**Kick-off: hanging chain for bird feeders**

Garden centres sell our customers feeders, wind chimes and small flower pots with nothing to hang them from. We want a short hanging chain with a hook at each end, 100,000 a year. One end goes over a bracket, the other takes the feeder's bail.

**What it must do**
- Hold a full feeder of 6 kg at rest, and take no permanent set at one and a half times that load.
- Hang the bail at least 330 mm below the top of the bracket. Overall length stretched: 420 mm at most, so that the feeder stays within reach.
- Where there is no bracket, go round a branch 80 mm thick and hook back onto itself.
- Accept brackets and bails up to 14 mm thick.
- Let the user hang and unhook a feeder with one gloved hand, yet keep a wire bail on if a gust lifts it 10 mm.
- Stay in one piece when slack, in the bag or in the hand.
- Live outdoors all year, and last three winters without rust that weakens it.
- Weigh under 30 g, as many will be posted with a feeder.

It isn't for lifting gear or people, and the pack will say so.

**Cost and making**
Factory cost is to be 0.45 euro at most, packed. The work goes to our wire-forming and small-chain shop. It has one fitter for this line, so hand work has to stay under 20 seconds a piece, without special tools.

---

**What the feeder asks of the wire**

Six kilograms is 59 N, and one and a half times that is 88 N. No part may take a set below 88 N. I rate the product at 67 N (6.8 kg), which leaves a little for wet seed and snow, and quote stresses at that load.

The load is small. The difficulty is that anything bent from wire and left open tries to uncurl. The bending moment is the load times the distance from the line of pull to the centre of the wire, so the radius of each bend matters as well as the wire's thickness.

**Chain length and the cost of a weld**

Welded links could be made of thinner wire, since a closed loop doesn't uncurl. They would also need 1.9 million welds a year. By calculation an unwelded link is strong enough at 88 N, and the 0.45 euro target decides for it.

The chain has 19 links of 16 mm pitch, or 304 mm. Each hook adds 34 mm between its bearing points, which puts the bail 372 mm below the bracket's top. That lies near the middle of the allowed range.

**A link that stays shut without a weld**

Each link is one 2.0 mm wire with an eye at each end. The eyes stand a quarter turn apart, so every link meets its neighbour squarely and all links hang the same way round. The machine can then repeat one cycle without turning alternate links.

The eyes have a centre-line radius of 3.3 mm, which makes them 4.6 mm wide inside. At 67 N the moment is 67 × 3.3 = 221 N mm. Over a section modulus of 0.785 mm³ that is 281 MPa. With 1.29 for the tight curve and 21 MPa of direct pull, the inside of the eye bears 385 MPa.

I order cold-drawn S355 wire with at least 600 MPa yield. First yield then comes at 67 × 600 / 385 = 104 N. In 1.8 mm wire on the same centre line, the stress at 88 N would be about 670 MPa, and the eye would take a set. Going up to 2.5 mm in the links would bring the whole product to about 36 g, over the mass limit.

The tails stop 0.65 mm and 0.4 mm from the wire beside them. That leaves room for springback, and a 2.0 mm neighbour can't get out. With a 9 mm bend at the waist, the pitch is close to the shortest that these eyes allow: only 0.6 mm of straight wire is left between the bend and each eye. Short links follow a branch well.

**One hook, two different bows**

A gated snap hook would hold the bail securely, but it adds a bought part and is awkward in gloves. An open S-hook has nothing to operate. An S with two equal open bows would drop off the chain when slack, so the bows differ.

- **Large bow:** 18 mm inside, for the bracket or bail. Its straight tip is 11 mm long and leans in, which leaves a 16.2 mm mouth. A bail has to rise nearly 14 mm to clear the tip.
- **Small bow:** 6 mm inside, for the end link. Its 12 mm tail leans toward the shank and leaves a gap of 1.6 mm, less than the link's wire.

The hook is 38 mm long. When loaded, it tilts until the crowns of its two bows are in line with the pull.

**Why the hook needs a different steel**

The large bow has a centre-line radius of 10 mm, so its moment at 67 N is 670 N mm, three times the link's. That gives 853 MPa, or about 940 MPa with the curve and the direct pull. The links' 600 MPa wire would take a set at about 43 N, less than the feeder's weight.

That wire would serve at about 2.6 mm. But stiffness goes with the fourth power of thickness, so the small bow would be nearly three times as hard to spring open by hand. I choose 2.0 mm spring wire to EN 10270-1 DH with at least 1,650 MPa yield. It first yields at about 117 N.

**Making 1.9 million links and 200,000 hooks**

The links are wound from coil on a chain machine. It feeds the wire through the last link, winds one eye shut round it, bends the waist and winds the other eye. This asks for ductile wire and an inside radius of at least one wire diameter; the eye has 2.3 mm. The finished chain is zinc plated and then painted black, so no tool marks the coating afterwards. The play of about 2.5 mm in each eye keeps the joints free under the paint.

The hooks are bent to final shape on a wire bender from wire that is already galvanised. Plating hard wire after bending could make it brittle with hydrogen, so the hook is neither plated nor bent again. It gets a low-temperature stress relief. I allow no inside radius under 1.5 diameters in the spring wire, and the small bow has exactly that, 3.0 mm. Both ends have a 0.3 mm chamfer, which blunts the tip and leads the link into the gap.

Nothing is bought but wire and coatings.

**Order of assembly**

1. Wind 19 links into one length.
2. Plate and paint the chain, then flex it to free the joints.
3. Bend and stress relieve the hooks, and gauge the 1.6 mm gap.
4. Pass a hook's tail through an end eye and push the eye's wire through the gap into the small bow. The coated wire is about 2.07 mm thick, so the tail springs aside by nearly 0.5 mm. I estimate a push of about 20 N. Repeat at the other end.
5. Pull samples to 88 N, look for set, and pack, with a notice that the chain isn't for lifting gear or people.

**Check against the brief**

- **6 kg, and no set at 88 N:** met by calculation for the hooks in a straight pull, with first yield at 117 N. For the links it isn't shown yet: the sum gives 104 N, but cold winding leaves stresses in the eyes that can bring a set on sooner. Samples must confirm both, and if the eyes do set, the chain needs a stress relief before plating.
- **Bail at least 330 mm down, 420 mm overall:** met, at 372 mm and 376 mm.
- **80 mm branch:** met for length; strength to be tested. A turn through the middle of the chain takes π × 88.6 = 278 mm, which leaves 94 mm to close the loop and hang the lower hook. The hook's mouth passes over the 8.6 mm wide chain. The link that the hook then bears on is also pulled sideways, so samples must be loaded this way too.
- **14 mm brackets and bails:** met, with a 16.2 mm mouth and an 18 mm bow.
- **One gloved hand:** to be tested. There is no catch to work, but the hand that lifts the feeder must also guide its bail over the tip.
- **10 mm gust:** missed with a full feeder. The lift itself is met, at nearly 14 mm for a wire bail. But the fall back from 10 mm pulls with about 250 N, as worked out below, and the hook's large bow spreads from 220 N. Repeated gusts can open it further.
- **One piece when slack:** met for a chain that nothing tugs at; handling in the bag and the hand is to be tested. The largest gaps are 0.65 mm at a link and 1.6 mm at a hook, against 2.0 mm wire.
- **Three winters:** to be tested. The crowns will rub through the paint, and the zinc then has to protect them.
- **Under 30 g:** 25 g as drawn. It must be weighed again once hooks and links are strong enough for a falling feeder, as that may add no more than 5 g.
- **0.45 euro:** not costed. Unwelded links, plain wire hooks and the absence of bought fittings serve it, but wire, coatings, machine time, hand work and packing have to be priced before release.
- **20 seconds of hand work:** to be tested. Two hooks are pushed on without tools.

One weak spot I can't accept: the rating is for a load at rest, and a full feeder dropped onto the hook can spread its large bow or a link's eye and come down on whoever is below. I estimate that the chain with its hooks stretches 1 mm for every 28 N. On a stiff bracket, a fall of 14 mm from the tip then pulls with 59 + √(59² + 2 × 28 × 59 × 14), or about 280 N, and one of 10 mm with about 250 N. The large bow spreads from 1,650 × 2³ / 6 / 10 = 220 N, and a link's eye uncurls from about 240 N. Before release, hooks and links must both be made strong enough to hold a full feeder that falls from the hook's tip, and drop tests on the whole chain must prove it. Thicker wire alone won't do: it is heavier, and it stretches less, so the same fall pulls harder. Wire, steels and bend radii have to be worked out together, so that the links can still be wound and plated, the hooks still go on by hand, and the whole stays under 30 g. The model doesn't have this change yet: its hooks and links are still those sized for a load at rest.

The other weak spots stay open too. A deliberate tug through the gap will pull a hook off the chain, at an estimated 13 N. If handling trials show that this can happen in the bag or the hand, the small bow needs a narrower gap, though that makes the hook harder to push on. The hook's cut ends are bare steel and rely on the zinc beside them. The outdoor test must include them, and if rust creeps in from there, they need a dab of zinc paint. Winding 2.0 mm wire shut round its neighbour has to be proved on the chain machine before we commit.

design.py (build123d, millimetres) builds the pieces and their assembly, and ends with product, the parts list, where each made piece names the folder of its shop programs. Its other words: bodies: what moves as one, the first standing still; joints: a tree, each at 0 in the pose drawn; flexible: thin and springy; order: each copy with the way it comes from, and how far; show: about six seconds of the product at work; stands: false if it is held, hung or bolted down; mounted: what a wall, door or bench holds; slack: loose by nature, but captive; in_place: wound, tied or threaded where it sits; carries: the load of its use; yearly: how many are made in a year; spec: the ratings, loads, sizes and flows of such a product.

FILE: design.py
"""Hanging chain for a bird feeder: black single jack chain between two bright S-hooks."""

from math import acos, asin, cos, degrees, tan

from build123d import *


WIRE = 2.0
RATED_LOAD = 67  # N, a feeder of 6.8 kg

# Link: two teardrop eyes, a quarter turn apart about the long axis X
PITCH = 16.0
EYE_R = 3.3  # all radii are those of the wire's centre line
WAIST_R = 9.0
REAR_WRAP, REAR_TAIL = 255, 2.5  # this tail ends 0.65 short of the shank, room for tool and springback
FRONT_WRAP, FRONT_TAIL = 238, 4.2  # this tail ends 0.4 beside the waist
EYE_AT = (PITCH + WIRE) / 2 - EYE_R
LINK_SLANT = asin(EYE_R / EYE_AT)
WAIST_BEND = acos(cos(LINK_SLANT) ** 2)
WAIST_LEG = WAIST_R * tan(WAIST_BEND / 2)
LINK_SHANK = EYE_AT * cos(LINK_SLANT) - WAIST_LEG

# Hook: a flat, unequal S; the small bow is centred on the origin, the large one on X
BOW_SPACING = 22.0
LARGE_R, LARGE_WRAP, HOOK_TIP = 10.0, 189, 11.0
SMALL_R, SMALL_WRAP, HOOK_TAIL = 4.0, 201, 12.0  # a gap of 1.6: the end link snaps in at about 20 N and stays in
HOOK_CHAMFER = 0.3  # blunts the tip, and leads the link into the gap
HOOK_SLANT = asin((LARGE_R + SMALL_R) / BOW_SPACING)
HOOK_SHANK = BOW_SPACING * cos(HOOK_SLANT)

# x, y, z, heading, dip, roll, and the point (x, y) about which the piece swings on the one before
LAYOUT = [
    (-21.8, 27.9, 3.9, 99, 2, 171, None),  # upper hook
    (-22.4, 18.2, 3.5, -100, 5, 63, (-21.3, 26.0)),  # left strand
    (-24.0, 2.9, 3.6, -97, -6, 36, (-24.7, 10.1)),
    (-24.5, -12.7, 3.4, -90, 1, 48, (-24.6, -4.4)),
    (-24.0, -28.3, 4.1, -86, -5, 50, (-24.8, -20.4)),
    (-24.3, -42.5, 4.0, -94, 3, 79, (-24.1, -35.6)),
    (-16.6, -51.5, 4.4, -28, -1, 97, (-24.5, -48.2)),  # lower turn
    (-6.7, -47.4, 4.0, 58, 2, 108, (-10.8, -53.7)),  # middle strand
    (-3.3, -33.5, 3.7, 87, 2, 120, (-3.4, -40.7)),
    (-2.0, -17.8, 3.8, 88, -2, 130, (-1.9, -26.0)),
    (-0.4, -2.2, 3.7, 83, 0, 126, (-1.0, -10.2)),
    (2.3, 13.4, 3.8, 81, -1, 127, (1.4, 5.4)),
    (4.8, 28.9, 3.4, 85, 5, 120, (4.0, 21.1)),
    (6.6, 44.5, 3.4, 81, -4, 143, (5.5, 36.7)),
    (14.4, 52.9, 3.7, -9, -7, 157, (8.4, 52.8)),  # upper turn
    (24.2, 44.2, 3.7, -81, -4, 153, (21.8, 50.8)),  # right strand
    (25.2, 28.5, 3.6, -91, -2, 135, (24.3, 36.5)),
    (24.3, 12.7, 3.9, -95, 3, 107, (24.8, 20.5)),
    (24.4, -2.4, 3.5, -91, 6, 68, (24.8, 6.1)),
    (22.7, -17.5, 3.5, -104, -4, 31, (21.9, -11.2)),
    (20.6, -27.4, 4.2, -72, 2, 193, (21.4, -25.5)),  # lower hook
]
PLACES = [Pos(x, y, z) * Rot(Z=heading) * Rot(Y=dip) * Rot(X=roll) for x, y, z, heading, dip, roll, _ in LAYOUT]


def bow(start, way, radius, wrap, tail):
    """A bow and its straight tail."""
    with BuildLine(mode=Mode.PRIVATE) as line:
        crown = JernArc(start, way, radius, -wrap)
        PolarLine(crown @ 1, tail, direction=crown % 1)
    return line.wire()


def link_path():
    way = Vector(1, 0).rotate(Axis.Z, degrees(LINK_SLANT))
    shank = Edge.make_line(way * WAIST_LEG, way * (WAIST_LEG + LINK_SHANK))
    rear = Rot(Z=180) * (shank + bow(shank @ 1, way, EYE_R, REAR_WRAP, REAR_TAIL))
    front = Rot(X=90) * (shank + bow(shank @ 1, way, EYE_R, FRONT_WRAP, FRONT_TAIL))
    with BuildLine(mode=Mode.PRIVATE) as path:
        add([rear, front])
        TangentArc(rear @ 0, front @ 0, tangent=way)
    return path.wire()


def hook_path():
    way = Vector(1, 0).rotate(Axis.Z, degrees(HOOK_SLANT))
    with BuildLine(mode=Mode.PRIVATE) as path:
        shank = PolarLine(way.rotate(Axis.Z, -90) * SMALL_R, HOOK_SHANK, direction=way)
        add(bow(shank @ 1, way, LARGE_R, LARGE_WRAP, HOOK_TIP))
        add(bow(shank @ 0, -way, SMALL_R, SMALL_WRAP, HOOK_TAIL))
    return path.wire()


def make_link():
    path = link_path()
    with BuildPart() as link:
        with BuildSketch(Plane(path @ 0, z_dir=path % 0)):
            Circle(WIRE / 2)
        sweep(path=path)
    return link.part


def make_hook():
    path = hook_path()
    with BuildPart() as hook:
        with BuildSketch(Plane(path @ 0, z_dir=path % 0)):
            Circle(WIRE / 2)
        sweep(path=path)
        chamfer(hook.faces().filter_by(GeomType.PLANE).edges(), HOOK_CHAMFER)
    return hook.part


if __name__ == "__main__":
    link, hook = make_link(), make_hook()
    assembly = Compound(children=[
        PLACES[0] * hook,  # Hook-1
        *[place * link for place in PLACES[1:-1]],  # Link
        PLACES[-1] * hook,  # Hook-2
    ])

LINKS = [f"Link-{n}" for n in range(1, len(LAYOUT) - 1)]
COPIES = ["Hook-1", *LINKS, "Hook-2"]
HOOK_SWING, GAP_SLANT = 50, 16  # degrees: the hook's turn as it goes on, and the link's way from gap to bow against the shank
APPROACH, LEAD_IN = 25, 4  # from the side up to the shank, then along it to the gap
SWAY, CURL = 12, 14  # degrees at a joint, in the wind and round a limb


def snap_on(copy):
    """The tail enters the end eye and springs 0.5 aside to pass its wire; the hook then swings home."""
    plane = Plane(PLACES[COPIES.index(copy)])
    normal = Axis((0, 0, 0), plane.z_dir)
    shank = plane.x_dir.rotate(normal, degrees(HOOK_SLANT) + HOOK_SWING)
    return {"put": [copy], "turn": {"at": plane.origin, "axis": plane.z_dir, "angle": HOOK_SWING},
            "path": [-shank.rotate(normal, -GAP_SLANT) * HOOK_TAIL, -shank * LEAD_IN, shank.cross(plane.z_dir) * APPROACH]}


def drawn_out(sway=0, curl=0):
    """Every piece in line with the upper hook, then swayed at the top or curled all along."""
    headings = [LAYOUT[0][3] - 180, *(row[3] for row in LAYOUT[1:])]
    return {f"eye {n}.turn": headings[n - 1] - headings[n] + curl + (sway if n == 1 else 0) for n in range(1, len(COPIES))}


product = {
    "name": "Hanging chain with two S-hooks",
    "yearly": 100000,
    "pieces": {
        # An eye bears 385 MPa at the rated load and uncurls from 240 N; there is zinc under the paint
        "Link": {"folder": "link", "material": "structural steel S355", "finish": "black paint",
                 "stock": "wire S355J2C+C, cold drawn, yield 600 MPa min, tensile 700 to 850 MPa"},
        # The large bow bears 945 MPa at the rated load, and the small one 460 MPa as it snaps on
        "Hook": {"folder": "hook", "material": "spring steel", "finish": "#d0d2d4 galvanised steel", "flexible": True,
                 "stock": "spring wire EN 10270-1 DH, drawn galvanised 80 g/m2, yield 1650 MPa min"},
    },
    "bodies": {copy.lower(): [copy] for copy in COPIES},
    # Linked eyes roll and slide on each other, and twist until they bind
    "joints": [{"name": f"eye {n}", "type": "ball", "on": COPIES[n - 1].lower(), "moves": COPIES[n].lower(),
                "at": [*LAYOUT[n][6], LAYOUT[n][2]], "axis": [0, 0, 1], "slack": True} for n in range(1, len(COPIES))],
    # The chain machine winds each link through the eye of the one before, so the chain comes as one length.
    # It is plated and painted, and the finished hooks are snapped on.
    "order": [{"put": LINKS, "in_place": "wound"}, snap_on("Hook-1"), snap_on("Hook-2")],
    "show": [
        {"move": drawn_out(), "seconds": 2},
        {"move": drawn_out(sway=SWAY), "seconds": 0.6},
        {"move": drawn_out(sway=-SWAY), "seconds": 1},
        {"move": drawn_out(curl=CURL), "seconds": 1.4},
        {"move": dict.fromkeys(drawn_out(), 0), "seconds": 1.5},
    ],
    # The upper hook hangs free on a bracket and the load pulls along the taut chain
    "stands": False,
    "mounted": ["Hook-1"],
    "carries": [{"on": ["Hook-2"], "newtons": RATED_LOAD, "way": [0, -1, 0]}],
    "spec": {"grams": 25},
}
